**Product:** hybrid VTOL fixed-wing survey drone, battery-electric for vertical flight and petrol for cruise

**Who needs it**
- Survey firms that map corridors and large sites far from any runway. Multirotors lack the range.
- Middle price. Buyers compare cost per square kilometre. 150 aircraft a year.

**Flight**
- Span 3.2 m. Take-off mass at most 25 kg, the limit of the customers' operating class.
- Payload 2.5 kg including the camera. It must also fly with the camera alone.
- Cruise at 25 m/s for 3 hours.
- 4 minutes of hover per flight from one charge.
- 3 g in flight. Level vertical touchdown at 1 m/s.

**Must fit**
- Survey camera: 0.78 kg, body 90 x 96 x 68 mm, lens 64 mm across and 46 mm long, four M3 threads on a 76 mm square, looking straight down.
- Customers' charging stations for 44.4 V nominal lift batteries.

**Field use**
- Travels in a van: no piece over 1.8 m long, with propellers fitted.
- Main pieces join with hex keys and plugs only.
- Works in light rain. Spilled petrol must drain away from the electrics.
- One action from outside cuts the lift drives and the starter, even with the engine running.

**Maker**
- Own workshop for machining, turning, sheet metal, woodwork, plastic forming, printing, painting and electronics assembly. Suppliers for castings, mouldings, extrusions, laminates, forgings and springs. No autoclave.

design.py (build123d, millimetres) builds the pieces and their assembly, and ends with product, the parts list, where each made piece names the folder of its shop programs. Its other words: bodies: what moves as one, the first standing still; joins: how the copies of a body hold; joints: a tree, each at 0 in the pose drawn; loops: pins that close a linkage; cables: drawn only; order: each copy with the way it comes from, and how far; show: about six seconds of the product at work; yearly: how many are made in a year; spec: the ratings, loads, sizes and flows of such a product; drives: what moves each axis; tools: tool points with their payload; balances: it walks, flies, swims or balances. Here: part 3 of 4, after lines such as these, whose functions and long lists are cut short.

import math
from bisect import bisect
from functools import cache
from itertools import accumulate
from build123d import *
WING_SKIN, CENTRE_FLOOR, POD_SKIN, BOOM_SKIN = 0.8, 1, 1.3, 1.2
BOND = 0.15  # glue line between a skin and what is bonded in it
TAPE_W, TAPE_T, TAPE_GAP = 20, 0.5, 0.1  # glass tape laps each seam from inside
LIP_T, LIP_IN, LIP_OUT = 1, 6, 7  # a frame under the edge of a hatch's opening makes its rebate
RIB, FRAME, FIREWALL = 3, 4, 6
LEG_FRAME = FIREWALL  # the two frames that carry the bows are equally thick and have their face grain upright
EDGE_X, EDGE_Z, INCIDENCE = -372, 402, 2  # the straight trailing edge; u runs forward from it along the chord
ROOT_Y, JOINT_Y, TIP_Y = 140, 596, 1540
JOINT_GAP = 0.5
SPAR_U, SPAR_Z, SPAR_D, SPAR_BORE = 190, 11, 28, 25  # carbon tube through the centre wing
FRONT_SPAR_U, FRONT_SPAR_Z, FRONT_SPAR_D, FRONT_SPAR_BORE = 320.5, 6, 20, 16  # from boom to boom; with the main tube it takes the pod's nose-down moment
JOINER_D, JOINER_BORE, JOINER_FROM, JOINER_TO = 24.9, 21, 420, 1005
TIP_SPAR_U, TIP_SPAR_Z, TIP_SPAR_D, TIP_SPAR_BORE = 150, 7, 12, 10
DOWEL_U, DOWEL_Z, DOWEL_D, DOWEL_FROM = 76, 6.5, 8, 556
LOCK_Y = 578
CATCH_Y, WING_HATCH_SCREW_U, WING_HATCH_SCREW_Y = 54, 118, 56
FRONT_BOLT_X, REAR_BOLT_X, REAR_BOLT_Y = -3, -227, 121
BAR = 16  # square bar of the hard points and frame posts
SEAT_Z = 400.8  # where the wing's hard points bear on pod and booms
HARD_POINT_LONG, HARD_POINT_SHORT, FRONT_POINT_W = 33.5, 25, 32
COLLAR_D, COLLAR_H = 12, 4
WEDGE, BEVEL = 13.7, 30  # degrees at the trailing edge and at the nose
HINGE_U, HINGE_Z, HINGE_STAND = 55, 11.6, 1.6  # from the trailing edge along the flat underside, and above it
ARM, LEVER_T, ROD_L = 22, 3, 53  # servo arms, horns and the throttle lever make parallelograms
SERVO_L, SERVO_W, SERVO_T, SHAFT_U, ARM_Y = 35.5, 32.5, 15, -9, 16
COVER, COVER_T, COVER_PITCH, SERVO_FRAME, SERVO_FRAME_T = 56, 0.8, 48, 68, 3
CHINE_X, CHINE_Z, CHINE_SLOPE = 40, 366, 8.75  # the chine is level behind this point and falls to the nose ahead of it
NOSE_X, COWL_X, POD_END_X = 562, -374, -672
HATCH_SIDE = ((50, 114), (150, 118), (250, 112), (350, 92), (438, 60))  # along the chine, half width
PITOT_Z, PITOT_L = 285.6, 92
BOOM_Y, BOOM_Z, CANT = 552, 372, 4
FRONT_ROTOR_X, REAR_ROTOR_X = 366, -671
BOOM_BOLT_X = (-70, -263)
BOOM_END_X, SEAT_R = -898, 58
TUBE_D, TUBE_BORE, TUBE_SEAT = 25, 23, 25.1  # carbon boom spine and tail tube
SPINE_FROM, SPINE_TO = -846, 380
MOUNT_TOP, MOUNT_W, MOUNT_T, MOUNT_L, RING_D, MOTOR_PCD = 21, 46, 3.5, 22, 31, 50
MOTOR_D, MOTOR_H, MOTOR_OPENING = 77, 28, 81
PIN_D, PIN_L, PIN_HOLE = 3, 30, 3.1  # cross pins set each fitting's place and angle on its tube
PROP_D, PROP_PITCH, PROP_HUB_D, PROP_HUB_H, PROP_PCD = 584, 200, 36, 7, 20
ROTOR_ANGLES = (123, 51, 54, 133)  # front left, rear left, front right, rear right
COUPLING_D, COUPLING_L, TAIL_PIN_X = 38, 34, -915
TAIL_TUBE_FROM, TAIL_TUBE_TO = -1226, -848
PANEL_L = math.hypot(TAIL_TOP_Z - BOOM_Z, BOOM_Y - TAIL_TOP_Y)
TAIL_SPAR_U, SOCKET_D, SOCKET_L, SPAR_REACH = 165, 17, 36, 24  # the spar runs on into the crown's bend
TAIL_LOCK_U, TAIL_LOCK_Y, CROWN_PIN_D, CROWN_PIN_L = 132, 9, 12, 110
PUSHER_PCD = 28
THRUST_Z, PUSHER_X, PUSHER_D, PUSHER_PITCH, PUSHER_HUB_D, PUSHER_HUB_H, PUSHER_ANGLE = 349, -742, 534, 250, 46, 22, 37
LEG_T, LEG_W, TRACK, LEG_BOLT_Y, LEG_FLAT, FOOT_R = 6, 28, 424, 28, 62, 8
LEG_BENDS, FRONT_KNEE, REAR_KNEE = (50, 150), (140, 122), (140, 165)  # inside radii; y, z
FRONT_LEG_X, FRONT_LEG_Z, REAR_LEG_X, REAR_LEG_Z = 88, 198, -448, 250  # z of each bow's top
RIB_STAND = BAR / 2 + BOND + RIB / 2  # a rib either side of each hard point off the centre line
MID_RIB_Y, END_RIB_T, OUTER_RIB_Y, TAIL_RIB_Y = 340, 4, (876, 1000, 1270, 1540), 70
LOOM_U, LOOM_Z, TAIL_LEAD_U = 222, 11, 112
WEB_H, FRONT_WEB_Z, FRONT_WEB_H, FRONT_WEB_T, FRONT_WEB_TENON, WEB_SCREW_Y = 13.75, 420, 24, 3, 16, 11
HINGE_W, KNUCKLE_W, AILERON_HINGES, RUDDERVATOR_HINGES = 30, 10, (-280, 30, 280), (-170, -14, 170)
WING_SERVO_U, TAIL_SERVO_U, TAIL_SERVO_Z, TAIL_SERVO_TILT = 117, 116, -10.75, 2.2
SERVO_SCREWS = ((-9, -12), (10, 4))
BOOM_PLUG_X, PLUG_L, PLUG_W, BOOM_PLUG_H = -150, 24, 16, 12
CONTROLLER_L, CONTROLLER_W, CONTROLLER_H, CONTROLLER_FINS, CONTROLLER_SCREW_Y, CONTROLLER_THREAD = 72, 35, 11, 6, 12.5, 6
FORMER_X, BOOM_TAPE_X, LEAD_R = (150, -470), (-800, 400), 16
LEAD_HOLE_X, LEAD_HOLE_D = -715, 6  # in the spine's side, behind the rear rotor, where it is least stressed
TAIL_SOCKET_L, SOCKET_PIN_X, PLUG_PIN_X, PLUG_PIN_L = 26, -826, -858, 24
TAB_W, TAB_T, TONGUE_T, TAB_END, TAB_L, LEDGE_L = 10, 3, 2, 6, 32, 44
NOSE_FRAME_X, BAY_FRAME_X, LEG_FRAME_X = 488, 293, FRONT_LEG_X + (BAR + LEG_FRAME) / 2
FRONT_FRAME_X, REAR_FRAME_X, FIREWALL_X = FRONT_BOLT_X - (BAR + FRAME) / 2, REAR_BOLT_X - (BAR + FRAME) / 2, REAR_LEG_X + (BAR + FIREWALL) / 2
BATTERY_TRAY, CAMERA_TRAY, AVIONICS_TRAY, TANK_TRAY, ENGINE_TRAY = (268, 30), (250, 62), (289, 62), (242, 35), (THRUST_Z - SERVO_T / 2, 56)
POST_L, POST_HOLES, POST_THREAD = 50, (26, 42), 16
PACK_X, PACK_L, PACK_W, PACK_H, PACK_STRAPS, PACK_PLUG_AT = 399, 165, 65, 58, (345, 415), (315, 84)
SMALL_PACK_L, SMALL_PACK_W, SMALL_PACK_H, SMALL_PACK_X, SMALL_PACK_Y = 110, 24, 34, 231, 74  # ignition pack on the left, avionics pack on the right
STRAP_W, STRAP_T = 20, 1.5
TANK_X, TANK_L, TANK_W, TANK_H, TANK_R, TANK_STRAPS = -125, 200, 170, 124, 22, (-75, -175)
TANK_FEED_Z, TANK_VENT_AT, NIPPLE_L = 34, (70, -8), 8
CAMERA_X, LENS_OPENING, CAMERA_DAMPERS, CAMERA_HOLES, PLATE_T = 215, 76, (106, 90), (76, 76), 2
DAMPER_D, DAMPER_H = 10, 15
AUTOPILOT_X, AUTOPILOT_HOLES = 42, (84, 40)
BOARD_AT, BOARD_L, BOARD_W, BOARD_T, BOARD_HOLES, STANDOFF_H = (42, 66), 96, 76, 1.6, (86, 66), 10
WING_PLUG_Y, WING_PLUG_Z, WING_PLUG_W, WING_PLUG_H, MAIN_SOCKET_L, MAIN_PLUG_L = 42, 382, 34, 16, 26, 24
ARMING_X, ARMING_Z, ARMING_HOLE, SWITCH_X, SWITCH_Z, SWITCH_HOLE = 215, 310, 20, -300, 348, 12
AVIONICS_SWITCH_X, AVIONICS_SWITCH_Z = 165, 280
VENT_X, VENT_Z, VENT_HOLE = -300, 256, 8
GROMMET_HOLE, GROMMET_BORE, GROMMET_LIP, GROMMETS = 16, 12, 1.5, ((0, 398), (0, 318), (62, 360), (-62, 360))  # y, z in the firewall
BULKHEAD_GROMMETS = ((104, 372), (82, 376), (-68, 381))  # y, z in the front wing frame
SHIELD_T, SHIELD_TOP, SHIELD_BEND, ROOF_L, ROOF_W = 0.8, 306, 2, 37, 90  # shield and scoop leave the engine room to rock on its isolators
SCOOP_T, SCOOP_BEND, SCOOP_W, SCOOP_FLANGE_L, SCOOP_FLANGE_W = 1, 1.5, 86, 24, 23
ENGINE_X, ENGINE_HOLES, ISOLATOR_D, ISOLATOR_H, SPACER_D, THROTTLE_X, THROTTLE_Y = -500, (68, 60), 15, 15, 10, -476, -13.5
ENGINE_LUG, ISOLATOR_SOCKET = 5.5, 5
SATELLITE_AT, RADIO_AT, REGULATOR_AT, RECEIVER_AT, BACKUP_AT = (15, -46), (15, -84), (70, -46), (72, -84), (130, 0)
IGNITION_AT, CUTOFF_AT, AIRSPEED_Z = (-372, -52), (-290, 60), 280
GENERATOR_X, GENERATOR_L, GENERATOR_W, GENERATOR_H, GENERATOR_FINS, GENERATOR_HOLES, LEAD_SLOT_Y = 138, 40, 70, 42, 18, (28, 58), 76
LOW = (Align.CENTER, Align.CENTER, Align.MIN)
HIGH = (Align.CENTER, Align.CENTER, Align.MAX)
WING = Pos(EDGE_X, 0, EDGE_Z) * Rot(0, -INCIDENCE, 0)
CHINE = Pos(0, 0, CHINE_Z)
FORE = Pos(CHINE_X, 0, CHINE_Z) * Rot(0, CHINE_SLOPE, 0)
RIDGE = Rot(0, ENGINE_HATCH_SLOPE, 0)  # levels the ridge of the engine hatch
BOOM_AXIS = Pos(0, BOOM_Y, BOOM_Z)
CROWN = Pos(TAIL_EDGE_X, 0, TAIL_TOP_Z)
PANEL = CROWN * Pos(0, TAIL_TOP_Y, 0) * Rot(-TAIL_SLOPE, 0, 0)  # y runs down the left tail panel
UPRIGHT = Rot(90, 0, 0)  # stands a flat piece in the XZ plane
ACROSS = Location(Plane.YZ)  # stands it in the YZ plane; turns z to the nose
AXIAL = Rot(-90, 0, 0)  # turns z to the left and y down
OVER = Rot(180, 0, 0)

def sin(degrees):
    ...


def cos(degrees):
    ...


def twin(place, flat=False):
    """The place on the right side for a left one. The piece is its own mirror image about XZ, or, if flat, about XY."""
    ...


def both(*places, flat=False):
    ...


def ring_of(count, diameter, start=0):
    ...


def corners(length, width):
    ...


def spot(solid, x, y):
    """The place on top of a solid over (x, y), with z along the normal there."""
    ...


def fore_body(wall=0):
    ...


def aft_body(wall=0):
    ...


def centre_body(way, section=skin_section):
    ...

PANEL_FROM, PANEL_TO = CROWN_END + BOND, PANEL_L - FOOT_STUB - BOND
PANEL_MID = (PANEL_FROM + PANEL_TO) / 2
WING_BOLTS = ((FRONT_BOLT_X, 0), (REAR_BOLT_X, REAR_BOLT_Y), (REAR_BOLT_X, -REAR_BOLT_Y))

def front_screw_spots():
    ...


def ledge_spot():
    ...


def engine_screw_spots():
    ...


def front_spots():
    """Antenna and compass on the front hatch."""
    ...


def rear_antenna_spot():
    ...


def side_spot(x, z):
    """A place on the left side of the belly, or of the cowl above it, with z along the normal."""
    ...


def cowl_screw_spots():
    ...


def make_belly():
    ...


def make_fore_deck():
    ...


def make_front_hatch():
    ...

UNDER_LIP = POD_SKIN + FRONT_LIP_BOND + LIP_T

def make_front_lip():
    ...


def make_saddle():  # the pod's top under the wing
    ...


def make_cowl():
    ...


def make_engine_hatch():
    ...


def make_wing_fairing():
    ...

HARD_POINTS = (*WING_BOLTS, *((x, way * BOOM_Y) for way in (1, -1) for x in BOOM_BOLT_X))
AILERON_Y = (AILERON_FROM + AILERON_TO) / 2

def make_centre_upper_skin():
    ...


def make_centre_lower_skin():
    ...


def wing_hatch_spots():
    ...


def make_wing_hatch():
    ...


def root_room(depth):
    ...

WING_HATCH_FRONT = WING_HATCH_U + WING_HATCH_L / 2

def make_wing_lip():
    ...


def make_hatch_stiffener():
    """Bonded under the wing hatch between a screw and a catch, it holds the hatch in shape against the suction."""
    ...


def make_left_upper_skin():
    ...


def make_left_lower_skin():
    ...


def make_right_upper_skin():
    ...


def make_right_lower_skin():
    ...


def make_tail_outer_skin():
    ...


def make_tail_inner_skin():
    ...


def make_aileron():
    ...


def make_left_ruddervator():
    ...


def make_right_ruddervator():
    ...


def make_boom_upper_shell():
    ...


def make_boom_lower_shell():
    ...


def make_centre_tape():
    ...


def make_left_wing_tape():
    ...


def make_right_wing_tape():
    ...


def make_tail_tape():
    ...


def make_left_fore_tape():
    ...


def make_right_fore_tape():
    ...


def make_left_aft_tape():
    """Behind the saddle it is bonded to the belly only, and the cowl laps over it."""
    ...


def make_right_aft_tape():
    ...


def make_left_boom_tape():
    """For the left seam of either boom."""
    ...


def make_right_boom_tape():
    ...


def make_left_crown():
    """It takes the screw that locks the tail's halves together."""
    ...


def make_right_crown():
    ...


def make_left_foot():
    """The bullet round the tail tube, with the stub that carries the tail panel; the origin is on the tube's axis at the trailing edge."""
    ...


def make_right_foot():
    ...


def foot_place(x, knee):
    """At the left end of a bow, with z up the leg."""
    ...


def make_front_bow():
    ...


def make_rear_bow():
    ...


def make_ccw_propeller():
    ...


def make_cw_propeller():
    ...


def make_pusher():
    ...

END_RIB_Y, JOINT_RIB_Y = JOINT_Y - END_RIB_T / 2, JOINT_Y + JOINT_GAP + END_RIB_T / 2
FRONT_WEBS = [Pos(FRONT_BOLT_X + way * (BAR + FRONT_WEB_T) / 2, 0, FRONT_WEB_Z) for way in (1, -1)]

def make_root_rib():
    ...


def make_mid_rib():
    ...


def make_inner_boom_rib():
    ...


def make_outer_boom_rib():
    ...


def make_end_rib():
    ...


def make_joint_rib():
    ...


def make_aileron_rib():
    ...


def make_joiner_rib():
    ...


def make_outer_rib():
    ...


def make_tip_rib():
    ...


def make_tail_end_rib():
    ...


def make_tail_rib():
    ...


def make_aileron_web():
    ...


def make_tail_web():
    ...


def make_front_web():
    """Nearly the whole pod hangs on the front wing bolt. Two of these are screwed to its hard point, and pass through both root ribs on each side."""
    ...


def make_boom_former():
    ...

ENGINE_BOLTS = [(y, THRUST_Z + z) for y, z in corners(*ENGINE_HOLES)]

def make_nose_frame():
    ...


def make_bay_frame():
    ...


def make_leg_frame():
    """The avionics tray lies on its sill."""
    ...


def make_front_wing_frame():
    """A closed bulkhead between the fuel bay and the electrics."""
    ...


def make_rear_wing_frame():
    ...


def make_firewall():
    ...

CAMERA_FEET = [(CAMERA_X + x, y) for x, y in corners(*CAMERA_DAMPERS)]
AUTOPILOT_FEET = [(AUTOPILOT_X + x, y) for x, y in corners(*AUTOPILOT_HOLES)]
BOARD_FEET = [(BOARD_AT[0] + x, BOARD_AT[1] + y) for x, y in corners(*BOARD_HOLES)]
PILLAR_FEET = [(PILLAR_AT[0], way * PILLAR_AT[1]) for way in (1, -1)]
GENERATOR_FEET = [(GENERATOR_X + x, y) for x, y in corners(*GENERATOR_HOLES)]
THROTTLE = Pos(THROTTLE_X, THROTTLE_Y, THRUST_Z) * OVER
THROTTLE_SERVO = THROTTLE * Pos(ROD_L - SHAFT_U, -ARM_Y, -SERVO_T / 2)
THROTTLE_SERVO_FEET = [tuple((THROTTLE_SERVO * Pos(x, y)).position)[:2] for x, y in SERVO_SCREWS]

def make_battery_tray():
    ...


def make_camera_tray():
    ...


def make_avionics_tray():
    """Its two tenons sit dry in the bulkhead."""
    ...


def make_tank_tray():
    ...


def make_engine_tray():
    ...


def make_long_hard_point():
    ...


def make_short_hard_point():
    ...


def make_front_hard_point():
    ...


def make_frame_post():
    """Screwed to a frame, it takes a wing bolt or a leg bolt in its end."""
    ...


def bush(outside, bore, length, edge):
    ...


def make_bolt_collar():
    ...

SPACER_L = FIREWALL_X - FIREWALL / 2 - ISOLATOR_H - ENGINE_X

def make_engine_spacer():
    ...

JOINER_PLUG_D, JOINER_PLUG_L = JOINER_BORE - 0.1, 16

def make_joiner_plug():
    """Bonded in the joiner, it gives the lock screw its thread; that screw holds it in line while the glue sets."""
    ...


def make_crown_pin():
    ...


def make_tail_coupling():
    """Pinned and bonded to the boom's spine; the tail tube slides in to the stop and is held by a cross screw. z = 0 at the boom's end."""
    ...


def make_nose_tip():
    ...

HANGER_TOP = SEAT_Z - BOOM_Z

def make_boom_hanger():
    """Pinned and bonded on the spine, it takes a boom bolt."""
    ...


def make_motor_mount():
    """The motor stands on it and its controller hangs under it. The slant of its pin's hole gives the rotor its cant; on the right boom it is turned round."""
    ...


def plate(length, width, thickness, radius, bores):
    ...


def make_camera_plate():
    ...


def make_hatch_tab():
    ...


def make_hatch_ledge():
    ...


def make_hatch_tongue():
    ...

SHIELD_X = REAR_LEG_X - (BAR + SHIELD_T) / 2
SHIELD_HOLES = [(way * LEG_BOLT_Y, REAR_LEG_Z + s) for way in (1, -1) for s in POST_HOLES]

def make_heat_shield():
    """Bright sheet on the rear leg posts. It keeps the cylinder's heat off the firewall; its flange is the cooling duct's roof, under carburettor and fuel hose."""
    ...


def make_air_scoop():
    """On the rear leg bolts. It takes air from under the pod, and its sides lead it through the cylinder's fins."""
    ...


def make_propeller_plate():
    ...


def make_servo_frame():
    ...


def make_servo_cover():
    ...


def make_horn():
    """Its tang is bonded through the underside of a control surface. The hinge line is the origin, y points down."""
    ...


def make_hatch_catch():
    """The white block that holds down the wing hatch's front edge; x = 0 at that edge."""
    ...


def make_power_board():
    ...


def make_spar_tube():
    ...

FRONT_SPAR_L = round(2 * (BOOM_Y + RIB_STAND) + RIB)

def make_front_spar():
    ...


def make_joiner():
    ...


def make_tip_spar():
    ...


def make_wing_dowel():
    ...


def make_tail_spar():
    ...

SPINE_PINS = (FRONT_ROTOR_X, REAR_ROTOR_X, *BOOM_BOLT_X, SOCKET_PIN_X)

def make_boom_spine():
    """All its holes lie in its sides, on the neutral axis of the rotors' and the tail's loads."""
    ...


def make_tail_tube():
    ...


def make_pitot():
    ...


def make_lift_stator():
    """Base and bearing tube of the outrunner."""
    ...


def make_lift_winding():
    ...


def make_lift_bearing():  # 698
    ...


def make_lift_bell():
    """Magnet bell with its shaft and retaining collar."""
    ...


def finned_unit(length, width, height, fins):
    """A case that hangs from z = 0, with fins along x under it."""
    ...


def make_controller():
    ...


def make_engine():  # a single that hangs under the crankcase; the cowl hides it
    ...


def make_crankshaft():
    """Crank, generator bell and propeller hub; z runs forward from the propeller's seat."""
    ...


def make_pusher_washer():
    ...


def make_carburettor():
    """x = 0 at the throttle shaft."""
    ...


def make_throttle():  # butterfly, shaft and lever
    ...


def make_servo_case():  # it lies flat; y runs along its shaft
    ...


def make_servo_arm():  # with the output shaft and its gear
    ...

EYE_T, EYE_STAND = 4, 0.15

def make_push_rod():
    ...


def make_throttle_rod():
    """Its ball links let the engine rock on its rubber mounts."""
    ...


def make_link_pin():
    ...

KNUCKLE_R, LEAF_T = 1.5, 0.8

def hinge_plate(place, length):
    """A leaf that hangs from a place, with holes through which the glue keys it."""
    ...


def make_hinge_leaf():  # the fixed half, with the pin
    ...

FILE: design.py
def make_hinge_flap():
    root = Rot(0, BEVEL, 0) * Pos(LEAF_T / 2 - KNUCKLE_R, 0, 0)
    with BuildPart() as leaf:
        hinge_plate(root, 12)
        with Locations(UPRIGHT):
            Cylinder(KNUCKLE_R + 0.3, HINGE_W, mode=Mode.SUBTRACT)
            Cylinder(KNUCKLE_R, KNUCKLE_W - 0.2)
        with Locations(root):
            Box(LEAF_T, KNUCKLE_W - 0.2, 4, align=HIGH)
        with Locations(UPRIGHT):
            Hole(0.63)
    return leaf.part


# ================================================================ bought: supply, avionics and fittings
def box_unit(length, width, height, radius=2):
    with BuildPart() as unit:
        Box(length, width, height, align=LOW)
        fillet(unit.edges().filter_by(Axis.Z) + unit.edges().group_by(Axis.Z)[-1], radius)
    return unit.part


def make_lift_pack():
    return box_unit(PACK_L, PACK_W, PACK_H, 3)


def make_small_pack():
    return box_unit(SMALL_PACK_L, SMALL_PACK_W, SMALL_PACK_H, 3)


def strap(width, height, radius, foot_radius):
    """Round a load and its tray; z = 0 under the tray."""
    with BuildPart() as part:
        with BuildSketch(Plane.YZ):
            for grow, mode in ((STRAP_T, Mode.ADD), (0, Mode.SUBTRACT)):
                with BuildSketch(mode=Mode.PRIVATE) as loop:
                    with Locations((0, height / 2)):
                        Rectangle(width + 2 * grow, height + 2 * grow)
                    fillet(loop.vertices().group_by(Axis.Y)[-1], radius + grow)
                    fillet(loop.vertices().group_by(Axis.Y)[0], foot_radius + grow)
                add(loop.sketch, mode=mode)
        extrude(amount=STRAP_W / 2, both=True)
    return part.part


def make_pack_strap():
    return strap(2 * PACK_W + 1, PACK_H + FRAME, 3, 1)


def make_small_strap():
    return strap(SMALL_PACK_W, SMALL_PACK_H + FRAME, 3, 1)


def make_tank_strap():
    return strap(TANK_W, TANK_H + FRAME, TANK_R, 0.1)


def make_tank():
    with BuildPart() as tank:
        Box(TANK_L, TANK_W, TANK_H, align=LOW)
        fillet(tank.edges(), TANK_R)
        offset(amount=-1.5, mode=Mode.SUBTRACT)
        with Locations((0, -35, TANK_H - 1)):
            Cylinder(19, 15, align=LOW)  # filler cap
        with Locations(Pos(1 - TANK_L / 2, 0, TANK_FEED_Z) * ACROSS, Pos(*TANK_VENT_AT, TANK_H - 1) * OVER):
            Cylinder(2.5, NIPPLE_L + 1, align=HIGH)  # the feed's nipple in the rear wall, and the vent's in the roof
            Cylinder(1.5, 2 * NIPPLE_L + 2, mode=Mode.SUBTRACT)
    return tank.part


def make_camera():
    with BuildPart() as camera:
        add(box_unit(90, 96, 68, 5))
        Cylinder(32, 46, align=HIGH)
        with Locations((0, 0, -46)):
            Cone(28, 20, 4, align=LOW, mode=Mode.SUBTRACT)
        with GridLocations(*CAMERA_HOLES, 2, 2):
            Cylinder(1.5, 8, align=LOW, mode=Mode.SUBTRACT)
    return camera.part


def make_autopilot():
    with BuildPart() as pilot:
        add(Pos(0, 0, 1) * plate(AUTOPILOT_HOLES[0] + 10, AUTOPILOT_HOLES[1] + 10, 2, 4, [(x, y, 3.4) for x, y in corners(*AUTOPILOT_HOLES)]))
        add(box_unit(72, 44, 17))
        add(box_unit(38, 38, 39))
    return pilot.part


def make_satellite_receiver():
    return box_unit(50, 36, 14)


def make_radio():
    return box_unit(50, 32, 14)


def make_regulator():
    return box_unit(40, 36, 16)


def make_control_receiver():
    return box_unit(36, 24, 10)


def make_airspeed_sensor():
    return box_unit(26, 18, 12)


def make_ignition():
    return box_unit(62, 40, 24)


def make_ignition_cutoff():
    return box_unit(36, 22, 10)


def make_backup_supply():
    return box_unit(40, 44, 14)


def make_generator_controller():
    with BuildPart() as controller:
        add(finned_unit(GENERATOR_L, GENERATOR_W, GENERATOR_H, GENERATOR_FINS))
        with GridLocations(*GENERATOR_HOLES, 2, 2):
            Hole(1.5, 6)
    return controller.part


def make_compass():
    with BuildPart() as compass:
        add(box_unit(52, 33, 16, 4))
        Cylinder(3.2, 5, align=HIGH)  # gland for its lead
    return compass.part


SMA_D, SMA_L = 6.35, 11  # SMA stud, 1/4-36 UNS


def make_antenna():
    with BuildPart() as antenna:
        with BuildSketch(Plane.XZ):
            Polygon((0, -SMA_L), (SMA_D / 2, -SMA_L), (SMA_D / 2, 0), (14, 0), (14, 8), (12, 16), (10.5, 55), (8.5, 58), (0, 58), align=None)
        revolve(axis=Axis.Z)
    return antenna.part


def panel_unit(hole, depth, grip_d, grip_h):
    with BuildPart() as unit:
        Cylinder(hole / 2 - 0.15, depth, align=HIGH)
        Cylinder(hole / 2 + 2.5, 2, align=LOW)
        Cylinder(grip_d / 2, grip_h, align=LOW)
    return unit.part


def make_arming_plug():
    return panel_unit(ARMING_HOLE, 22, 16, 12)


def make_ignition_switch():
    return panel_unit(SWITCH_HOLE, 18, 6, 9)


def make_avionics_switch():
    return panel_unit(SWITCH_HOLE, 14, 8, 5)


def make_tank_vent():
    with BuildPart() as vent:
        add(panel_unit(VENT_HOLE, 14, 6, 3))
        Hole(1.5)
    return vent.part


def round_socket(diameter, length, nose):
    """z = 0 is the mating face; the body lies behind it."""
    with BuildPart() as part:
        Cylinder(diameter / 2, length, align=HIGH)
        CounterSinkHole(nose / 2 + 0.05, nose / 2 + 0.6, 9, 90)
        with Locations((0, nose / 2, 0)):
            Box(2.2, 2.2, 9, align=HIGH, mode=Mode.SUBTRACT)  # keyway
    return part.part


def round_plug(diameter, length, nose, gap):
    with BuildPart() as part:
        Cylinder(nose / 2, 8, align=HIGH)
        chamfer(part.edges().group_by(Axis.Z)[0], 0.5)
        Cylinder(nose / 2, gap, align=LOW)
        with Locations((0, 0, gap)):
            Cylinder(diameter / 2, length, align=LOW)
        with Locations((0, nose / 2, gap)):
            Box(2, 2, 6 + gap, align=HIGH)  # key
    return part.part


def make_panel_socket():
    return round_socket(16, 18, 10)


def make_panel_plug():
    return round_plug(16, 16, 10, JOINT_GAP)


def pinned(connector, z):
    """A cross pin through its shell sets the key's angle in the tube."""
    with BuildPart() as part:
        add(connector)
        with Locations(Pos(0, 0, z) * UPRIGHT):
            Hole(PIN_HOLE / 2)
    return part.part


def make_tail_socket():
    return pinned(round_socket(TUBE_BORE - 0.2, TAIL_SOCKET_L, 14), SPINE_FROM - SOCKET_PIN_X)


def make_tail_plug():
    return pinned(round_plug(TUBE_BORE - 0.2, 16, 14, SPINE_FROM - TAIL_TUBE_TO), SPINE_FROM - PLUG_PIN_X)


def flat_half(length, width, height, socket):
    """Half of a keyed power and signal connector; z = 0 is the mating face, the plug lies below it."""
    with BuildPart() as part:
        with BuildSketch():
            RectangleRounded(length, width, 2)
        extrude(amount=height if socket else -height)
        with BuildSketch():
            Trapezoid(length - 5 + 0.1 * socket, width - 6 + 0.1 * socket, 75)
        extrude(amount=7.5 if socket else 7, mode=Mode.SUBTRACT if socket else Mode.ADD)
        if not socket:
            chamfer(part.edges().group_by(Axis.Z)[-1], 1)
    return part.part


def make_boom_socket():
    return flat_half(PLUG_L, PLUG_W, 11, True)


def make_boom_plug():
    return flat_half(PLUG_L, PLUG_W, BOOM_PLUG_H, False)


def make_wing_socket():
    return flat_half(WING_PLUG_W, WING_PLUG_H, MAIN_SOCKET_L, True)


def make_wing_plug():
    return flat_half(WING_PLUG_W, WING_PLUG_H, MAIN_PLUG_L, False)


def make_pack_socket():
    return flat_half(WING_PLUG_W - 2, WING_PLUG_H, MAIN_SOCKET_L, True)


def make_pack_plug():
    return flat_half(WING_PLUG_W - 2, WING_PLUG_H, MAIN_PLUG_L, False)


def grommet(wall):
    with BuildPart() as part:
        Cylinder(GROMMET_HOLE / 2, wall)
        with Locations(*((0, 0, way * (wall + GROMMET_LIP) / 2) for way in (1, -1))):
            Cylinder(GROMMET_HOLE / 2 + 1, GROMMET_LIP)
        Hole(GROMMET_BORE / 2)
    return part.part


def make_grommet():
    return grommet(FIREWALL)


def make_bulkhead_grommet():
    return grommet(FRAME)


def make_lead_bush():
    with BuildPart() as part:
        Cylinder(LEAD_HOLE_D / 2 - 0.05, 2, align=HIGH)
        Cylinder(LEAD_HOLE_D / 2 + 1, 0.8, align=LOW)
        Hole(2)
    return part.part


def bobbin(diameter, height, thread, depth, stud=0):
    """A rubber mount, tapped on top, and tapped or with a stud below."""
    with BuildPart() as part:
        Cylinder(diameter / 2, height, align=LOW)
        with Locations((0, 0, height)):
            Hole(thread / 2, depth)
        if stud:
            Cylinder(thread / 2, stud, align=HIGH)
        else:
            Cylinder(thread / 2, depth, align=LOW, mode=Mode.SUBTRACT)
    return part.part


def make_damper():
    return bobbin(DAMPER_D, DAMPER_H, 3, 4.5)


def make_isolator():
    return bobbin(ISOLATOR_D, ISOLATOR_H, 5, ISOLATOR_SOCKET, 15)


PILLAR_H = AVIONICS_TRAY[0] - FRAME - CAMERA_TRAY[0]


def make_standoff():
    return nut(3, 5.5, STANDOFF_H)


def make_pillar():
    return nut(3, 5.5, PILLAR_H)


def make_rubber_foot():
    with BuildPart() as foot:
        Cylinder(FOOT_R, LEG_W + 5, rotation=(0, 90, 0))
        Box(LEG_W + 5, LEG_T + 5, 22, align=LOW)
        Box(LEG_W, LEG_T, 30, align=LOW, mode=Mode.SUBTRACT)
    return foot.part


# ================================================================ bought: fasteners
def screw(kind, d, length):
    """ISO 4762 cap, ISO 7380 button or ISO 10642 countersunk screw."""
    key = {"ISO4762": {3: 2.5, 4: 3, 5: 4, 6: 5}}.get(kind, {2.5: 1.5, 3: 2, 4: 2.5, 6: 4})[d]
    if kind == "ISO4762":
        r = {3: 2.75, 4: 3.5, 5: 4.25, 6: 5}[d]
        head = (d / 2, 0), (r, 0), (r, 0.9 * d), (0.9 * r, d), (0, d)
    elif kind == "ISO7380":
        r, high = {2.5: 2.35, 3: 2.85, 4: 3.8, 6: 5.25}[d], 0.55 * d
        head = (d / 2, 0), (r, 0), (r, 0.15 * high), (0.9 * r, 0.4 * high), (0.45 * r, high), (0, high)
    else:
        head = (d / 2, -0.62 * d), (1.12 * d, 0), (0, 0)
    with BuildPart() as part:
        with BuildSketch(Plane.XZ):
            Polygon((0, -length), (0.4 * d, -length), (d / 2, 0.1 * d - length), *head, align=None)
        revolve(axis=Axis.Z)
        with BuildSketch(Plane.XY.offset(head[-1][1])):
            RegularPolygon(key / 2, 6, major_radius=False)
        extrude(amount=-0.4 * d, mode=Mode.SUBTRACT)
    return part.part


def nut(d, across, height):
    with BuildPart() as part:
        with BuildSketch():
            RegularPolygon(across / 2, 6, major_radius=False)
            Circle(d / 2, mode=Mode.SUBTRACT)
        extrude(amount=height)
    return part.part


def make_isolator_nut():
    with BuildPart() as part:
        add(nut(5, 8, 4.7))
        with Locations((0, 0, 4.7)):
            Cone(3.75, 3.2, 1.5, align=LOW)
        Hole(2.5)
    return part.part


def make_antenna_nut():
    return nut(SMA_D, 8, 2)


WASHER_T = 1


def washer(outside, bore):
    with BuildPart() as part:
        Cylinder(outside / 2, WASHER_T, align=LOW)
        Hole(bore / 2)
    return part.part


def make_isolator_washer():
    return washer(10, 5.3)


def make_post_washer():
    return washer(12, 4.3)


def make_cross_pin():
    return bush(PIN_D, 0, PIN_L, 0.3)


def make_plug_pin():
    return bush(PIN_D, 0, PLUG_PIN_L, 0.3)


SCREWS = {
    "Long bolt": ("ISO4762", 6, 50), "Short bolt": ("ISO4762", 6, 40), "Leg bolt": ("ISO7380", 6, 16), "Post screw": ("ISO7380", 4, 16),
    "Lock screw": ("ISO4762", 4, 20), "Crown screw": ("ISO7380", 4, 16), "Coupling screw": ("ISO10642", 4, 35), "Motor screw": ("ISO4762", 4, 10),
    "Propeller screw": ("ISO4762", 3, 16), "Pusher bolt": ("ISO4762", 5, 35), "Engine bolt": ("ISO4762", 5, 55), "Carburettor screw": ("ISO4762", 4, 12),
    "Hatch screw": ("ISO7380", 3, 8), "Controller screw": ("ISO4762", 3, 16), "Shield screw": ("ISO7380", 4, 6), "Deck screw": ("ISO7380", 3, 6), "Tray screw": ("ISO7380", 3, 8),
    "Cover screw": ("ISO7380", 2.5, 4), "Servo screw": ("ISO7380", 2.5, 6), "Throttle servo screw": ("ISO7380", 2.5, 10), "Web screw": ("ISO7380", 4, 10),
}


@cache
def make_screw(name):
    return screw(*SCREWS[name])


# ================================================================ where the copies stand
AFT = Rot(0, -90, 0)  # turns z to the tail
BOOMS = both(BOOM_AXIS)
TAIL_PANEL = PANEL * Pos(0, PANEL_MID, 0)
WING_WEDGE, TAIL_WEDGE = Pos(EDGE_X, 0, EDGE_Z), TAIL_PANEL * Rot(0, WEDGE / 2, 0)  # x runs along the flat underside
WEB = Pos(HINGE_U + HINGE_STAND + RIB / 2, 0, WEB_H / 2) * ACROSS
AILERON, RUDDERVATOR = WING_WEDGE * Pos(HINGE_U, AILERON_Y, HINGE_Z), TAIL_WEDGE * Pos(HINGE_U, 0, HINGE_Z)
WING_SERVO = WING_WEDGE * Pos(WING_SERVO_U, AILERON_Y - ARM_Y, -0.02)  # on the inside of its cover
TAIL_SERVO = TAIL_PANEL * Pos(TAIL_SERVO_U, 0, TAIL_SERVO_Z) * Rot(0, TAIL_SERVO_TILT, 0)
MOTORS = both(*(BOOM_AXIS * Pos(x, 0, 0) * Rot(-CANT, 0, 0) * Pos(0, 0, MOUNT_TOP) for x in (FRONT_ROTOR_X, REAR_ROTOR_X)))
ROTORS = [motor * Rot(0, 0, angle) for motor, angle in zip(MOTORS, ROTOR_ANGLES)]
CRANK = Pos(PUSHER_X + PUSHER_HUB_H / 2, 0, THRUST_Z) * ACROSS * Rot(0, 0, 90 - PUSHER_ANGLE)

SHORT_POINTS = [point for point in HARD_POINTS if point[0] == BOOM_BOLT_X[1]]
FRONT_POINT, *LONG_POINTS = [point for point in HARD_POINTS if point not in SHORT_POINTS]
WEB_SCREWS = [web * Pos(way * FRONT_WEB_T / 2, y, 0) * Rot(0, way * 90, 0) for web, way in zip(FRONT_WEBS, (1, -1)) for y in (WEB_SCREW_Y, -WEB_SCREW_Y)]
COLLARS = [Pos(x, y, SEAT_Z + length) for points, length in (([FRONT_POINT, *LONG_POINTS], HARD_POINT_LONG), (SHORT_POINTS, HARD_POINT_SHORT)) for x, y in points]
LEG_POSTS = [Pos(x, way * LEG_BOLT_Y, z) * OVER for x, z in ((FRONT_LEG_X, FRONT_LEG_Z), (REAR_LEG_X, REAR_LEG_Z)) for way in (1, -1)]
WING_POSTS = [Pos(x, y, SEAT_Z) for x, y in WING_BOLTS]
POST_WASHERS = [post * Pos(way * (BAR / 2 + wall), 0, -s) * Rot(0, way * 90, 0) for posts, way, wall in ((WING_POSTS, -1, FRAME), (LEG_POSTS[:2], 1, LEG_FRAME), (LEG_POSTS[2:], 1, FIREWALL)) for post in posts for s in POST_HOLES]
ISOLATORS = [Pos(FIREWALL_X - FIREWALL / 2, y, z) * AFT for y, z in ENGINE_BOLTS]
MOUNTS = [motor * Pos(0, 0, -MOUNT_TOP) * Rot(0, 0, 180 * (k > 1)) for k, motor in enumerate(MOTORS)]
CONTROLLERS = [motor * Pos(0, 0, -MOUNT_TOP - RING_D / 2) for motor in MOTORS]
PANEL_PLUGS = both(WING * Pos(LOOM_U, JOINT_Y, LOOM_Z) * AXIAL)
BOOM_PLUGS = [boom * Pos(BOOM_PLUG_X, 0, HANGER_TOP) for boom in BOOMS]
TAIL_PLUGS = [boom * Pos(SPINE_FROM, 0, 0) * AFT for boom in BOOMS]
WING_PLUG = Pos(FRONT_FRAME_X - 6, WING_PLUG_Y, WING_PLUG_Z) * ACROSS
DECK_Z, ENGINE_DECK_Z = AVIONICS_TRAY[0], ENGINE_TRAY[0]
HATCH_SPOTS = ((WING, wing_hatch_spots()), (CHINE, engine_screw_spots()), (FORE, front_screw_spots()))
HATCH_SCREWS = [*(place * screw_spot for place, spots in HATCH_SPOTS for screw_spot in spots), FORE * ledge_spot(), *(CHINE * place for place in cowl_screw_spots())]
ANTENNAS, COMPASS = (FORE * front_spots()[0], CHINE * rear_antenna_spot()), FORE * front_spots()[1]
ARMING, SWITCH, AVIONICS_SWITCH = (CHINE * side_spot(x, z) for x, z in ((ARMING_X, ARMING_Z), (SWITCH_X, SWITCH_Z), (AVIONICS_SWITCH_X, AVIONICS_SWITCH_Z)))
FEET = both(foot_place(FRONT_LEG_X, FRONT_KNEE), foot_place(REAR_LEG_X, REAR_KNEE))
VENT = CHINE * side_spot(VENT_X, VENT_Z)
PACK_PLUGS = both(Pos(*PACK_PLUG_AT, BATTERY_TRAY[0] + MAIN_SOCKET_L) * OVER)
CAMERA_Z = CAMERA_TRAY[0] + DAMPER_H + PLATE_T


def linkage(lever, servo):
    """Places of servo case, arm and rod, and of the pins at arm and lever. The lever turns about its own z and points along its y."""
    shaft = (lever.inverse() * servo * Pos(SHAFT_U, ARM_Y, SERVO_T / 2)).position
    reach = math.hypot(shaft.X, ARM - shaft.Y)
    turn = math.degrees(math.atan2(ARM - shaft.Y, -shaft.X) - math.acos((ARM ** 2 + reach ** 2 - ROD_L ** 2) / (2 * ARM * reach)))
    x, y = shaft.X + ARM * cos(turn), shaft.Y + ARM * sin(turn)
    rod = Pos(x / 2, (y + ARM) / 2, LEVER_T / 2 + EYE_STAND + EYE_T / 2) * Rot(0, 0, math.degrees(math.atan2(y - ARM, x)))
    return {"case": servo * Pos(0, 0, SERVO_T / 2), "lever": lever, "arm": lever * Pos(shaft.X, shaft.Y) * Rot(0, 0, turn), "rod": lever * rod,
            "arm pin": lever * Pos(x, y, LEVER_T / 2), "lever pin": lever * Pos(0, ARM, LEVER_T / 2)}


def and_right(link):
    return link, {part: twin(place, part in ("case", "lever")) for part, place in link.items()}


# Left and right aileron, left and right ruddervator, throttle
LINKS = [*and_right(linkage(AILERON * AXIAL, WING_SERVO)), *and_right(linkage(RUDDERVATOR * Pos(0, ARM_Y, 0) * AXIAL, TAIL_SERVO)), linkage(THROTTLE * AXIAL, THROTTLE_SERVO)]
HINGES = [*both(*(AILERON * Pos(0, y, 0) for y in AILERON_HINGES)), *both(*(RUDDERVATOR * Pos(0, y, 0) for y in RUDDERVATOR_HINGES))]


def at_servos(*places, flat=False):
    return [place for servo in (WING_SERVO, TAIL_SERVO) for place in both(*(servo * local for local in places), flat=flat)]


def ribs_at(*stations):
    return both(*(WING * Pos(0, y, 0) * UPRIGHT for y in stations), flat=True)


def on_booms(*places):
    return [boom * place for boom in BOOMS for place in places]


def under(room, place, length, width=TAB_W):
    """A flat piece's place, lowered from the outside of a skin until its corners lie on the inside."""
    plane = Plane(place)
    rays = (Axis(plane.from_local_coords((x, y, -20)), plane.z_dir) for x, y in corners(length, width))
    return place * Pos(0, 0, min(max(plane.to_local_coords(hit).Z for hit, _ in room.find_intersection_points(ray)) for ray in rays))


def tab_place(room, screw_spot, length=TAB_L):
    """Under a hatch screw, from where it reaches under the skin round the hatch."""
    return under(room, screw_spot * Pos(TAB_END - length / 2, 0, 0), length - 1) * Pos(0, 0, -TAB_T / 2)


def copies(piece, places):
    return [place * piece for place in places]


if __name__ == "__main__":
    fore_room, aft_room, lip_room = fore_body(POD_SKIN), aft_body(POD_SKIN), fore_body(UNDER_LIP)
    tabs = [place * tab_place(room, screw_spot) for (place, spots), room in zip(HATCH_SPOTS, (root_room(BOND + LIP_T), aft_room, lip_room)) for screw_spot in spots]
    tabs += [CHINE * tab_place(aft_room, screw_spot) * Pos(0, 0, -TAPE_GAP - TAPE_T) for screw_spot in cowl_screw_spots()]
    tongue = FORE * under(fore_room, spot(fore_body(), HATCH_SIDE[-1][0], 0), TAB_L - 1) * Pos(0, 0, -TONGUE_T / 2)
    catch = WING * spot(centre_body(1), WING_HATCH_FRONT + 11, CATCH_Y) * Pos(-11, 0, BOND)
    antenna_nuts = [FORE * under(fore_room, front_spots()[0], 8) * OVER, CHINE * under(aft_room, rear_antenna_spot(), 8) * OVER]
    joiner = WING * Pos(SPAR_U, JOINER_TO, SPAR_Z) * UPRIGHT
    assembly = Compound(children=[
        CHINE * make_belly(),  # Belly
        FORE * make_fore_deck(),  # Fore deck
        FORE * make_front_hatch(),  # Front hatch
        FORE * make_front_lip(),  # Front lip
        CHINE * make_left_fore_tape(),  # Left fore tape
        CHINE * make_right_fore_tape(),  # Right fore tape
        CHINE * make_left_aft_tape(),  # Left aft tape
        CHINE * make_right_aft_tape(),  # Right aft tape
        CHINE * make_saddle(),  # Saddle
        CHINE * make_cowl(),  # Cowl
        CHINE * RIDGE.inverse() * make_engine_hatch(),  # Engine hatch
        Pos(NOSE_FRAME_X, 0, CHINE_Z) * ACROSS * make_nose_frame(),  # Nose frame
        Pos(BAY_FRAME_X, 0, CHINE_Z) * ACROSS * make_bay_frame(),  # Bay frame
        Pos(LEG_FRAME_X, 0, CHINE_Z) * ACROSS * make_leg_frame(),  # Leg frame
        Pos(FRONT_FRAME_X, 0, CHINE_Z) * ACROSS * make_front_wing_frame(),  # Front wing frame
        Pos(REAR_FRAME_X, 0, CHINE_Z) * ACROSS * make_rear_wing_frame(),  # Rear wing frame
        Pos(FIREWALL_X, 0, CHINE_Z) * ACROSS * make_firewall(),  # Firewall
        Pos(0, 0, BATTERY_TRAY[0] - FRAME / 2) * make_battery_tray(),  # Battery tray
        Pos(0, 0, CAMERA_TRAY[0] - FRAME / 2) * make_camera_tray(),  # Camera tray
        Pos(0, 0, DECK_Z - FRAME / 2) * make_avionics_tray(),  # Avionics tray
        Pos(0, 0, TANK_TRAY[0] - FRAME / 2) * make_tank_tray(),  # Tank tray
        Pos(0, 0, ENGINE_DECK_Z - FRAME / 2) * make_engine_tray(),  # Engine tray
        *copies(make_frame_post(), WING_POSTS + LEG_POSTS),  # Frame post
        *copies(make_post_washer(), POST_WASHERS),  # Post washer
        *copies(make_screw("Post screw"), (place * Pos(0, 0, WASHER_T) for place in POST_WASHERS)),  # Post screw
        Pos(FRONT_LEG_X, 0, 0) * make_front_bow(),  # Front bow
        Pos(REAR_LEG_X, 0, 0) * make_rear_bow(),  # Rear bow
        Pos(REAR_LEG_X, 0, REAR_LEG_Z - LEG_T) * make_air_scoop(),  # Air scoop
        *copies(make_screw("Leg bolt"), (post * Pos(0, 0, LEG_T + SCOOP_T * (k > 1)) for k, post in enumerate(LEG_POSTS))),  # Leg bolt
        *copies(make_rubber_foot(), FEET),  # Rubber foot
        Pos(NOSE_X + BOND, 0, PITOT_Z) * ACROSS * make_nose_tip(),  # Nose tip
        Pos(NOSE_X - 24, 0, PITOT_Z) * ACROSS * make_pitot(),  # Pitot
        *copies(make_hatch_tab(), tabs),  # Hatch tab
        FORE * tab_place(lip_room, ledge_spot(), LEDGE_L) * make_hatch_ledge(),  # Hatch ledge
        tongue * make_hatch_tongue(),  # Hatch tongue
        *copies(make_screw("Hatch screw"), HATCH_SCREWS),  # Hatch screw
        *copies(make_antenna(), ANTENNAS),  # Antenna
        *copies(make_antenna_nut(), antenna_nuts),  # Antenna nut
        COMPASS * make_compass(),  # Compass
        ARMING * make_arming_plug(),  # Arming plug
        SWITCH * make_ignition_switch(),  # Ignition switch
        AVIONICS_SWITCH * make_avionics_switch(),  # Avionics switch
        VENT * make_tank_vent(),  # Tank vent

        *copies(make_lift_pack(), both(Pos(PACK_X, (PACK_W + 1) / 2, BATTERY_TRAY[0]))),  # Lift pack
        *copies(make_pack_strap(), (Pos(x, 0, BATTERY_TRAY[0] - FRAME) for x in PACK_STRAPS)),  # Pack strap
        *copies(make_pack_socket(), PACK_PLUGS),  # Pack socket
        *copies(make_pack_plug(), PACK_PLUGS),  # Pack plug
        *copies(make_small_pack(), both(Pos(SMALL_PACK_X, SMALL_PACK_Y, CAMERA_TRAY[0]))),  # Small pack
        *copies(make_small_strap(), both(Pos(SMALL_PACK_X, SMALL_PACK_Y, CAMERA_TRAY[0] - FRAME))),  # Small strap
        Pos(TANK_X, 0, TANK_TRAY[0]) * make_tank(),  # Tank
        *copies(make_tank_strap(), (Pos(x, 0, TANK_TRAY[0] - FRAME) for x in TANK_STRAPS)),  # Tank strap
        *copies(make_damper(), (Pos(x, y, CAMERA_TRAY[0]) for x, y in CAMERA_FEET)),  # Damper
        *copies(make_damper(), (Pos(x, y, DECK_Z) for x, y in AUTOPILOT_FEET)),  # Gel damper
        *copies(make_standoff(), (Pos(x, y, DECK_Z) for x, y in BOARD_FEET)),  # Standoff
        *copies(make_pillar(), (Pos(x, y, CAMERA_TRAY[0]) for x, y in PILLAR_FEET)),  # Pillar
        Pos(CAMERA_X, 0, CAMERA_Z - PLATE_T / 2) * make_camera_plate(),  # Camera plate
        Pos(CAMERA_X, 0, CAMERA_Z) * make_camera(),  # Camera
        Pos(AUTOPILOT_X, 0, DECK_Z + DAMPER_H) * make_autopilot(),  # Autopilot
        Pos(*BOARD_AT, DECK_Z + STANDOFF_H) * make_power_board(),  # Power board
        *copies(make_screw("Tray screw"), (Pos(x, y, z - FRAME) * OVER for feet, z in ((CAMERA_FEET, CAMERA_TRAY[0]), (AUTOPILOT_FEET + BOARD_FEET, DECK_Z), (PILLAR_FEET, CAMERA_TRAY[0])) for x, y in feet)),  # Tray screw
        *copies(make_screw("Tray screw"), (Pos(x, y, z) for feet, z in ((PILLAR_FEET, DECK_Z), (GENERATOR_FEET, CAMERA_TRAY[0])) for x, y in feet)),  # Tray screw
        *copies(make_screw("Deck screw"), (Pos(x, y, z) for feet, z in ((CAMERA_FEET, CAMERA_Z), (AUTOPILOT_FEET, DECK_Z + DAMPER_H + 2), (BOARD_FEET, DECK_Z + STANDOFF_H + BOARD_T)) for x, y in feet)),  # Deck screw
        *copies(make_screw("Deck screw"), (Pos(CAMERA_X + x, y, CAMERA_Z - PLATE_T) * OVER for x, y in corners(*CAMERA_HOLES))),  # Deck screw
        Pos(*SATELLITE_AT, DECK_Z) * make_satellite_receiver(),  # Satellite receiver
        Pos(*RADIO_AT, DECK_Z) * make_radio(),  # Radio
        Pos(*REGULATOR_AT, DECK_Z) * make_regulator(),  # Regulator
        Pos(*RECEIVER_AT, DECK_Z) * make_control_receiver(),  # Control receiver
        Pos(NOSE_FRAME_X + FRAME / 2, 0, AIRSPEED_Z) * ACROSS * make_airspeed_sensor(),  # Airspeed sensor
        Pos(*IGNITION_AT, ENGINE_DECK_Z) * make_ignition(),  # Ignition
        Pos(*CUTOFF_AT, ENGINE_DECK_Z) * make_ignition_cutoff(),  # Ignition cutoff
        Pos(*BACKUP_AT, CAMERA_TRAY[0]) * make_backup_supply(),  # Backup supply
        Pos(GENERATOR_X, 0, CAMERA_TRAY[0] - FRAME) * make_generator_controller(),  # Generator controller
        *copies(make_bulkhead_grommet(), (Pos(FRONT_FRAME_X, y, z) * ACROSS for y, z in BULKHEAD_GROMMETS)),  # Bulkhead grommet
        WING_PLUG * make_wing_socket(),  # Wing socket
        WING_PLUG * make_wing_plug(),  # Wing plug

        *copies(make_grommet(), (Pos(FIREWALL_X, y, z) * ACROSS for y, z in GROMMETS)),  # Grommet
        Pos(SHIELD_X, 0, CHINE_Z) * ACROSS * make_heat_shield(),  # Heat shield
        *copies(make_screw("Shield screw"), (Pos(SHIELD_X - SHIELD_T / 2, y, z) * AFT for y, z in SHIELD_HOLES)),  # Shield screw
        *copies(make_isolator(), ISOLATORS),  # Isolator
        *copies(make_isolator_washer(), (place * Pos(0, 0, -FIREWALL) * OVER for place in ISOLATORS)),  # Isolator washer
        *copies(make_isolator_nut(), (place * Pos(0, 0, -FIREWALL - WASHER_T) * OVER for place in ISOLATORS)),  # Isolator nut
        *copies(make_engine_spacer(), (place * Pos(0, 0, ISOLATOR_H) for place in ISOLATORS)),  # Engine spacer
        *copies(make_screw("Engine bolt"), (place * Pos(0, 0, ISOLATOR_H + SPACER_L + ENGINE_LUG) for place in ISOLATORS)),  # Engine bolt
        Pos(ENGINE_X, 0, THRUST_Z) * make_engine(),  # Engine
        CRANK * make_crankshaft(),  # Crankshaft
        CRANK * Pos(0, 0, -PUSHER_HUB_H) * make_pusher(),  # Pusher
        CRANK * Pos(0, 0, -PUSHER_HUB_H - 4) * make_pusher_washer(),  # Pusher washer
        *copies(make_screw("Pusher bolt"), (CRANK * Pos(x, y, -PUSHER_HUB_H - 4) * OVER for x, y in ring_of(4, PUSHER_PCD, 45))),  # Pusher bolt
        Pos(THROTTLE_X, 0, THRUST_Z) * make_carburettor(),  # Carburettor
        THROTTLE * AXIAL * Rot(0, 0, 90) * make_throttle(),  # Throttle
        *copies(make_screw("Carburettor screw"), (Pos(ENGINE_X + 4, 0, THRUST_Z + z) * ACROSS for z in (20, -20))),  # Carburettor screw
        *copies(make_screw("Throttle servo screw"), (Pos(x, y, ENGINE_DECK_Z - FRAME) * OVER for x, y in THROTTLE_SERVO_FEET)),  # Throttle servo screw

        WING * make_centre_upper_skin(),  # Centre upper skin
        WING * make_centre_lower_skin(),  # Centre lower skin
        WING * make_wing_hatch(),  # Wing hatch
        WING * make_wing_lip(),  # Wing lip
        *copies(make_hatch_stiffener(), ribs_at(CATCH_Y)),  # Hatch stiffener
        WING * make_centre_tape(),  # Centre tape
        CHINE * make_wing_fairing(),  # Wing fairing
        *copies(make_hatch_catch(), both(catch)),  # Hatch catch
        WING * Pos(SPAR_U, JOINT_Y, SPAR_Z) * UPRIGHT * make_spar_tube(),  # Spar tube
        WING * Pos(FRONT_SPAR_U, FRONT_SPAR_L / 2, FRONT_SPAR_Z) * UPRIGHT * make_front_spar(),  # Front spar
        *copies(make_front_web(), (web * ACROSS for web in FRONT_WEBS)),  # Front web
        Pos(*FRONT_POINT, SEAT_Z) * make_front_hard_point(),  # Front hard point
        *copies(make_screw("Web screw"), WEB_SCREWS),  # Web screw
        *copies(make_root_rib(), ribs_at(REAR_BOLT_Y - RIB_STAND, REAR_BOLT_Y + RIB_STAND)),  # Root rib
        *copies(make_mid_rib(), ribs_at(MID_RIB_Y)),  # Mid rib
        *copies(make_inner_boom_rib(), ribs_at(BOOM_Y - RIB_STAND)),  # Inner boom rib
        *copies(make_outer_boom_rib(), ribs_at(BOOM_Y + RIB_STAND)),  # Outer boom rib
        *copies(make_end_rib(), ribs_at(END_RIB_Y)),  # End rib
        *copies(make_long_hard_point(), (Pos(x, y, SEAT_Z) for x, y in LONG_POINTS)),  # Long hard point
        *copies(make_short_hard_point(), (Pos(x, y, SEAT_Z) for x, y in SHORT_POINTS)),  # Short hard point
        *copies(make_bolt_collar(), COLLARS),  # Bolt collar
        *copies(make_screw("Long bolt"), (place * Pos(0, 0, COLLAR_H) for place in COLLARS[:5])),  # Long bolt
        *copies(make_screw("Short bolt"), (place * Pos(0, 0, COLLAR_H) for place in COLLARS[5:])),  # Short bolt
        *copies(make_boom_socket(), BOOM_PLUGS),  # Boom socket
        *copies(make_panel_socket(), PANEL_PLUGS),  # Panel socket

        WING * make_left_upper_skin(),  # Left upper skin
        WING * make_left_lower_skin(),  # Left lower skin
        WING * make_right_upper_skin(),  # Right upper skin
        WING * make_right_lower_skin(),  # Right lower skin
        WING * make_left_wing_tape(),  # Left wing tape
        WING * make_right_wing_tape(),  # Right wing tape
        *copies(make_joint_rib(), ribs_at(JOINT_RIB_Y)),  # Joint rib
        *copies(make_aileron_rib(), ribs_at(OUTER_RIB_Y[0])),  # Aileron rib
        *copies(make_joiner_rib(), ribs_at(OUTER_RIB_Y[1])),  # Joiner rib
        *copies(make_outer_rib(), ribs_at(OUTER_RIB_Y[2])),  # Outer rib
        *copies(make_tip_rib(), ribs_at(OUTER_RIB_Y[3])),  # Tip rib
        *copies(make_joiner(), (joiner, twin(joiner) * Rot(0, 0, 180))),  # Joiner
        *copies(make_joiner_plug(), both(WING * Pos(SPAR_U, LOCK_Y + JOINER_PLUG_L / 2, SPAR_Z) * UPRIGHT * Rot(0, 0, 90))),  # Joiner plug
        *copies(make_screw("Lock screw"), both(WING * Pos(SPAR_U, LOCK_Y, SPAR_Z + SPAR_D / 2))),  # Lock screw
        *copies(make_tip_spar(), both(WING * Pos(TIP_SPAR_U, OUTER_RIB_Y[0] - RIB / 2, TIP_SPAR_Z) * AXIAL)),  # Tip spar
        *copies(make_wing_dowel(), both(WING * Pos(DOWEL_U, DOWEL_FROM, DOWEL_Z) * AXIAL)),  # Wing dowel
        *copies(make_panel_plug(), PANEL_PLUGS),  # Panel plug
        *copies(make_aileron_web(), both(WING_WEDGE * Pos(0, (OUTER_RIB_Y[0] + OUTER_RIB_Y[3]) / 2, 0) * WEB, flat=True)),  # Aileron web
        *copies(make_aileron(), both(AILERON)),  # Aileron

        *copies(make_boom_upper_shell(), BOOMS),  # Boom upper shell
        *copies(make_boom_lower_shell(), BOOMS),  # Boom lower shell
        *copies(make_left_boom_tape(), BOOMS),  # Left boom tape
        *copies(make_right_boom_tape(), BOOMS),  # Right boom tape
        *copies(make_boom_spine(), both(BOOM_AXIS * Pos(SPINE_FROM, 0, 0) * ACROSS)),  # Boom spine
        *copies(make_lead_bush(), both(BOOM_AXIS * Pos(LEAD_HOLE_X, TUBE_D / 2, 0) * AXIAL)),  # Lead bush
        *copies(make_cross_pin(), on_booms(*(Pos(x, -PIN_L / 2, 0) * AXIAL for x in SPINE_PINS))),  # Cross pin
        *copies(make_boom_former(), on_booms(*(Pos(x, 0, 0) * ACROSS for x in FORMER_X))),  # Boom former
        *copies(make_boom_hanger(), on_booms(*(Pos(x, 0, 0) * ACROSS for x in BOOM_BOLT_X))),  # Boom hanger
        *copies(make_controller(), CONTROLLERS),  # Controller
        *copies(make_screw("Controller screw"), (place * Pos(0, way * CONTROLLER_SCREW_Y, -CONTROLLER_H) * OVER for place in CONTROLLERS for way in (1, -1))),  # Controller screw
        *copies(make_boom_plug(), BOOM_PLUGS),  # Boom plug
        *copies(make_tail_socket(), TAIL_PLUGS),  # Tail socket
        *copies(make_tail_coupling(), on_booms(Pos(BOOM_END_X, 0, 0) * ACROSS)),  # Tail coupling
        *copies(make_screw("Coupling screw"), on_booms(Pos(TAIL_PIN_X, 0, COUPLING_D / 2 - 0.52))),  # Coupling screw
        *copies(make_motor_mount(), MOUNTS),  # Motor mount
        *copies(make_screw("Motor screw"), (motor * Pos(x, y, -MOUNT_T) * OVER for motor in MOTORS for x, y in ring_of(4, MOTOR_PCD, 45))),  # Motor screw
        *copies(make_lift_stator(), MOTORS),  # Lift stator
        *copies(make_lift_winding(), MOTORS),  # Lift winding
        *copies(make_lift_bearing(), (motor * Pos(0, 0, z) for motor in MOTORS for z in (3, 13))),  # Lift bearing
        *copies(make_lift_bell(), ROTORS),  # Lift bell
        *copies(make_cw_propeller(), (ROTORS[k] * Pos(0, 0, MOTOR_H) for k in (0, 3))),  # CW propeller
        *copies(make_ccw_propeller(), (ROTORS[k] * Pos(0, 0, MOTOR_H) for k in (1, 2))),  # CCW propeller
        *copies(make_propeller_plate(), (rotor * Pos(0, 0, MOTOR_H + PROP_HUB_H + PLATE_T / 2) for rotor in ROTORS)),  # Propeller plate
        *copies(make_screw("Propeller screw"), (rotor * Pos(x, y, MOTOR_H + PROP_HUB_H + PLATE_T) for rotor in ROTORS for x, y in ring_of(4, PROP_PCD, 45))),  # Propeller screw

        *copies(make_tail_tube(), on_booms(Pos(TAIL_TUBE_FROM, 0, 0) * ACROSS)),  # Tail tube
        *copies(make_tail_plug(), TAIL_PLUGS),  # Tail plug
        *copies(make_plug_pin(), on_booms(Pos(PLUG_PIN_X, -PLUG_PIN_L / 2, 0) * AXIAL)),  # Plug pin
        PANEL * Pos(0, PANEL_L, 0) * make_left_foot(),  # Left foot
        twin(PANEL * Pos(0, PANEL_L, 0)) * make_right_foot(),  # Right foot
        CROWN * make_left_crown(),  # Left crown
        CROWN * make_right_crown(),  # Right crown
        CROWN * Pos(TAIL_LOCK_U, -CROWN_PIN_L / 2, 0) * AXIAL * make_crown_pin(),  # Crown pin
        CROWN * Pos(TAIL_LOCK_U, TAIL_LOCK_Y, 11.6) * make_screw("Crown screw"),  # Crown screw
        *copies(make_tail_outer_skin(), both(TAIL_PANEL)),  # Tail outer skin
        *copies(make_tail_inner_skin(), both(TAIL_PANEL)),  # Tail inner skin
        *copies(make_tail_tape(), both(TAIL_PANEL)),  # Tail tape
        *copies(make_tail_spar(), both(PANEL * Pos(TAIL_SPAR_U, PANEL_FROM - SPAR_REACH + 0.5, 0) * AXIAL)),  # Tail spar
        *copies(make_tail_end_rib(), both(*(PANEL * Pos(0, y, 0) * UPRIGHT for y in (PANEL_FROM + RIB / 2, PANEL_TO - RIB / 2)), flat=True)),  # Tail end rib
        *copies(make_tail_rib(), both(*(TAIL_PANEL * Pos(0, y, 0) * UPRIGHT for y in (-TAIL_RIB_Y, TAIL_RIB_Y)), flat=True)),  # Tail rib
        *copies(make_tail_web(), both(TAIL_WEDGE * WEB, flat=True)),  # Tail web
        RUDDERVATOR * make_left_ruddervator(),  # Left ruddervator
        twin(RUDDERVATOR) * make_right_ruddervator(),  # Right ruddervator

        *copies(make_hinge_leaf(), HINGES),  # Hinge leaf
        *copies(make_hinge_flap(), HINGES),  # Hinge flap
        *copies(make_horn(), (link["lever"] for link in LINKS[:4])),  # Horn
        *copies(make_servo_frame(), at_servos(Pos(0, 0, SERVO_FRAME_T / 2), flat=True)),  # Servo frame
        *copies(make_servo_cover(), at_servos(Pos(0, 0, -COVER_T / 2), flat=True)),  # Servo cover
        *copies(make_screw("Cover screw"), at_servos(*(Pos(x, y, -COVER_T) * OVER for x, y in corners(COVER_PITCH, COVER_PITCH)))),  # Cover screw
        *copies(make_screw("Servo screw"), at_servos(*(Pos(x, y, -COVER_T) * OVER for x, y in SERVO_SCREWS))),  # Servo screw
        *copies(make_servo_case(), (link["case"] for link in LINKS)),  # Servo case

        *copies(make_servo_arm(), (link["arm"] for link in LINKS)),  # Servo arm
        *copies(make_push_rod(), (link["rod"] for link in LINKS[:4])),  # Push rod
        LINKS[4]["rod"] * make_throttle_rod(),  # Throttle rod
        *copies(make_link_pin(), (link[pin] for link in LINKS for pin in ("arm pin", "lever pin"))),  # Link pin
    ])


# ================================================================ pieces
PAINT, ALLOY = "#dde4de paint", "aluminium 6061-T6"
SKINS = ("Belly", "Fore deck", "Front hatch", "Saddle", "Cowl", "Engine hatch", "Wing fairing", "Wing hatch", "Centre upper skin", "Centre lower skin", "Left upper skin", "Left lower skin",
         "Right upper skin", "Right lower skin", "Tail outer skin", "Tail inner skin", "Boom upper shell", "Boom lower shell", "Aileron", "Left ruddervator", "Right ruddervator")
WOODWORK = ("Nose frame", "Bay frame", "Leg frame", "Front wing frame", "Rear wing frame", "Firewall", "Battery tray", "Camera tray", "Avionics tray", "Tank tray", "Engine tray", "Root rib",
            "Mid rib", "Inner boom rib", "Outer boom rib", "End rib", "Joint rib", "Aileron rib", "Joiner rib", "Outer rib", "Tip rib", "Aileron web", "Boom former", "Tail end rib", "Tail rib", "Tail web")
FITTINGS = ("Frame post", "Long hard point", "Short hard point", "Bolt collar", "Engine spacer", "Joiner plug", "Crown pin", "Nose tip", "Boom hanger", "Motor mount", "Front web", "Camera plate",
            "Hatch tab", "Hatch ledge", "Hatch tongue", "Servo frame", "Horn", "Front hard point", "Hatch stiffener")
TAPES = {"Left fore tape": 460, "Right fore tape": 460, "Left aft tape": 700, "Right aft tape": 700, "Centre tape": 1190, "Left wing tape": 950, "Right wing tape": 950, "Tail tape": 500,
         "Left boom tape": 1230, "Right boom tape": 1230}  # lengths


def made(names, material, finish):
    return {name: {"folder": name.lower().replace(" ", "_"), "material": material, "finish": finish} for name in names}


def bought(what, material, finish, grams, *threads):
    return {"bought": what, "material": material, "finish": finish, "grams": grams, **({"threads": [thread for group in threads for thread in group]} if threads else {})}


def tapped(d, places, z0, z1, male=False):
    pitch = {2.5: 0.45, 3: 0.5, 4: 0.7, 5: 0.8, 6: 1, SMA_D: 0.706}[d]
    return [{"male": male, "d": d, "pitch": pitch, "from": [*(place * Pos(0, 0, z0)).position], "to": [*(place * Pos(0, 0, z1)).position]} for place in (p if isinstance(p, Location) else Pos(*p) for p in places)]


def carbon(what, grams):
    return bought(f"carbon fibre {what}", "carbon fibre", "black plastic", grams)


AXIS = [(0, 0)]
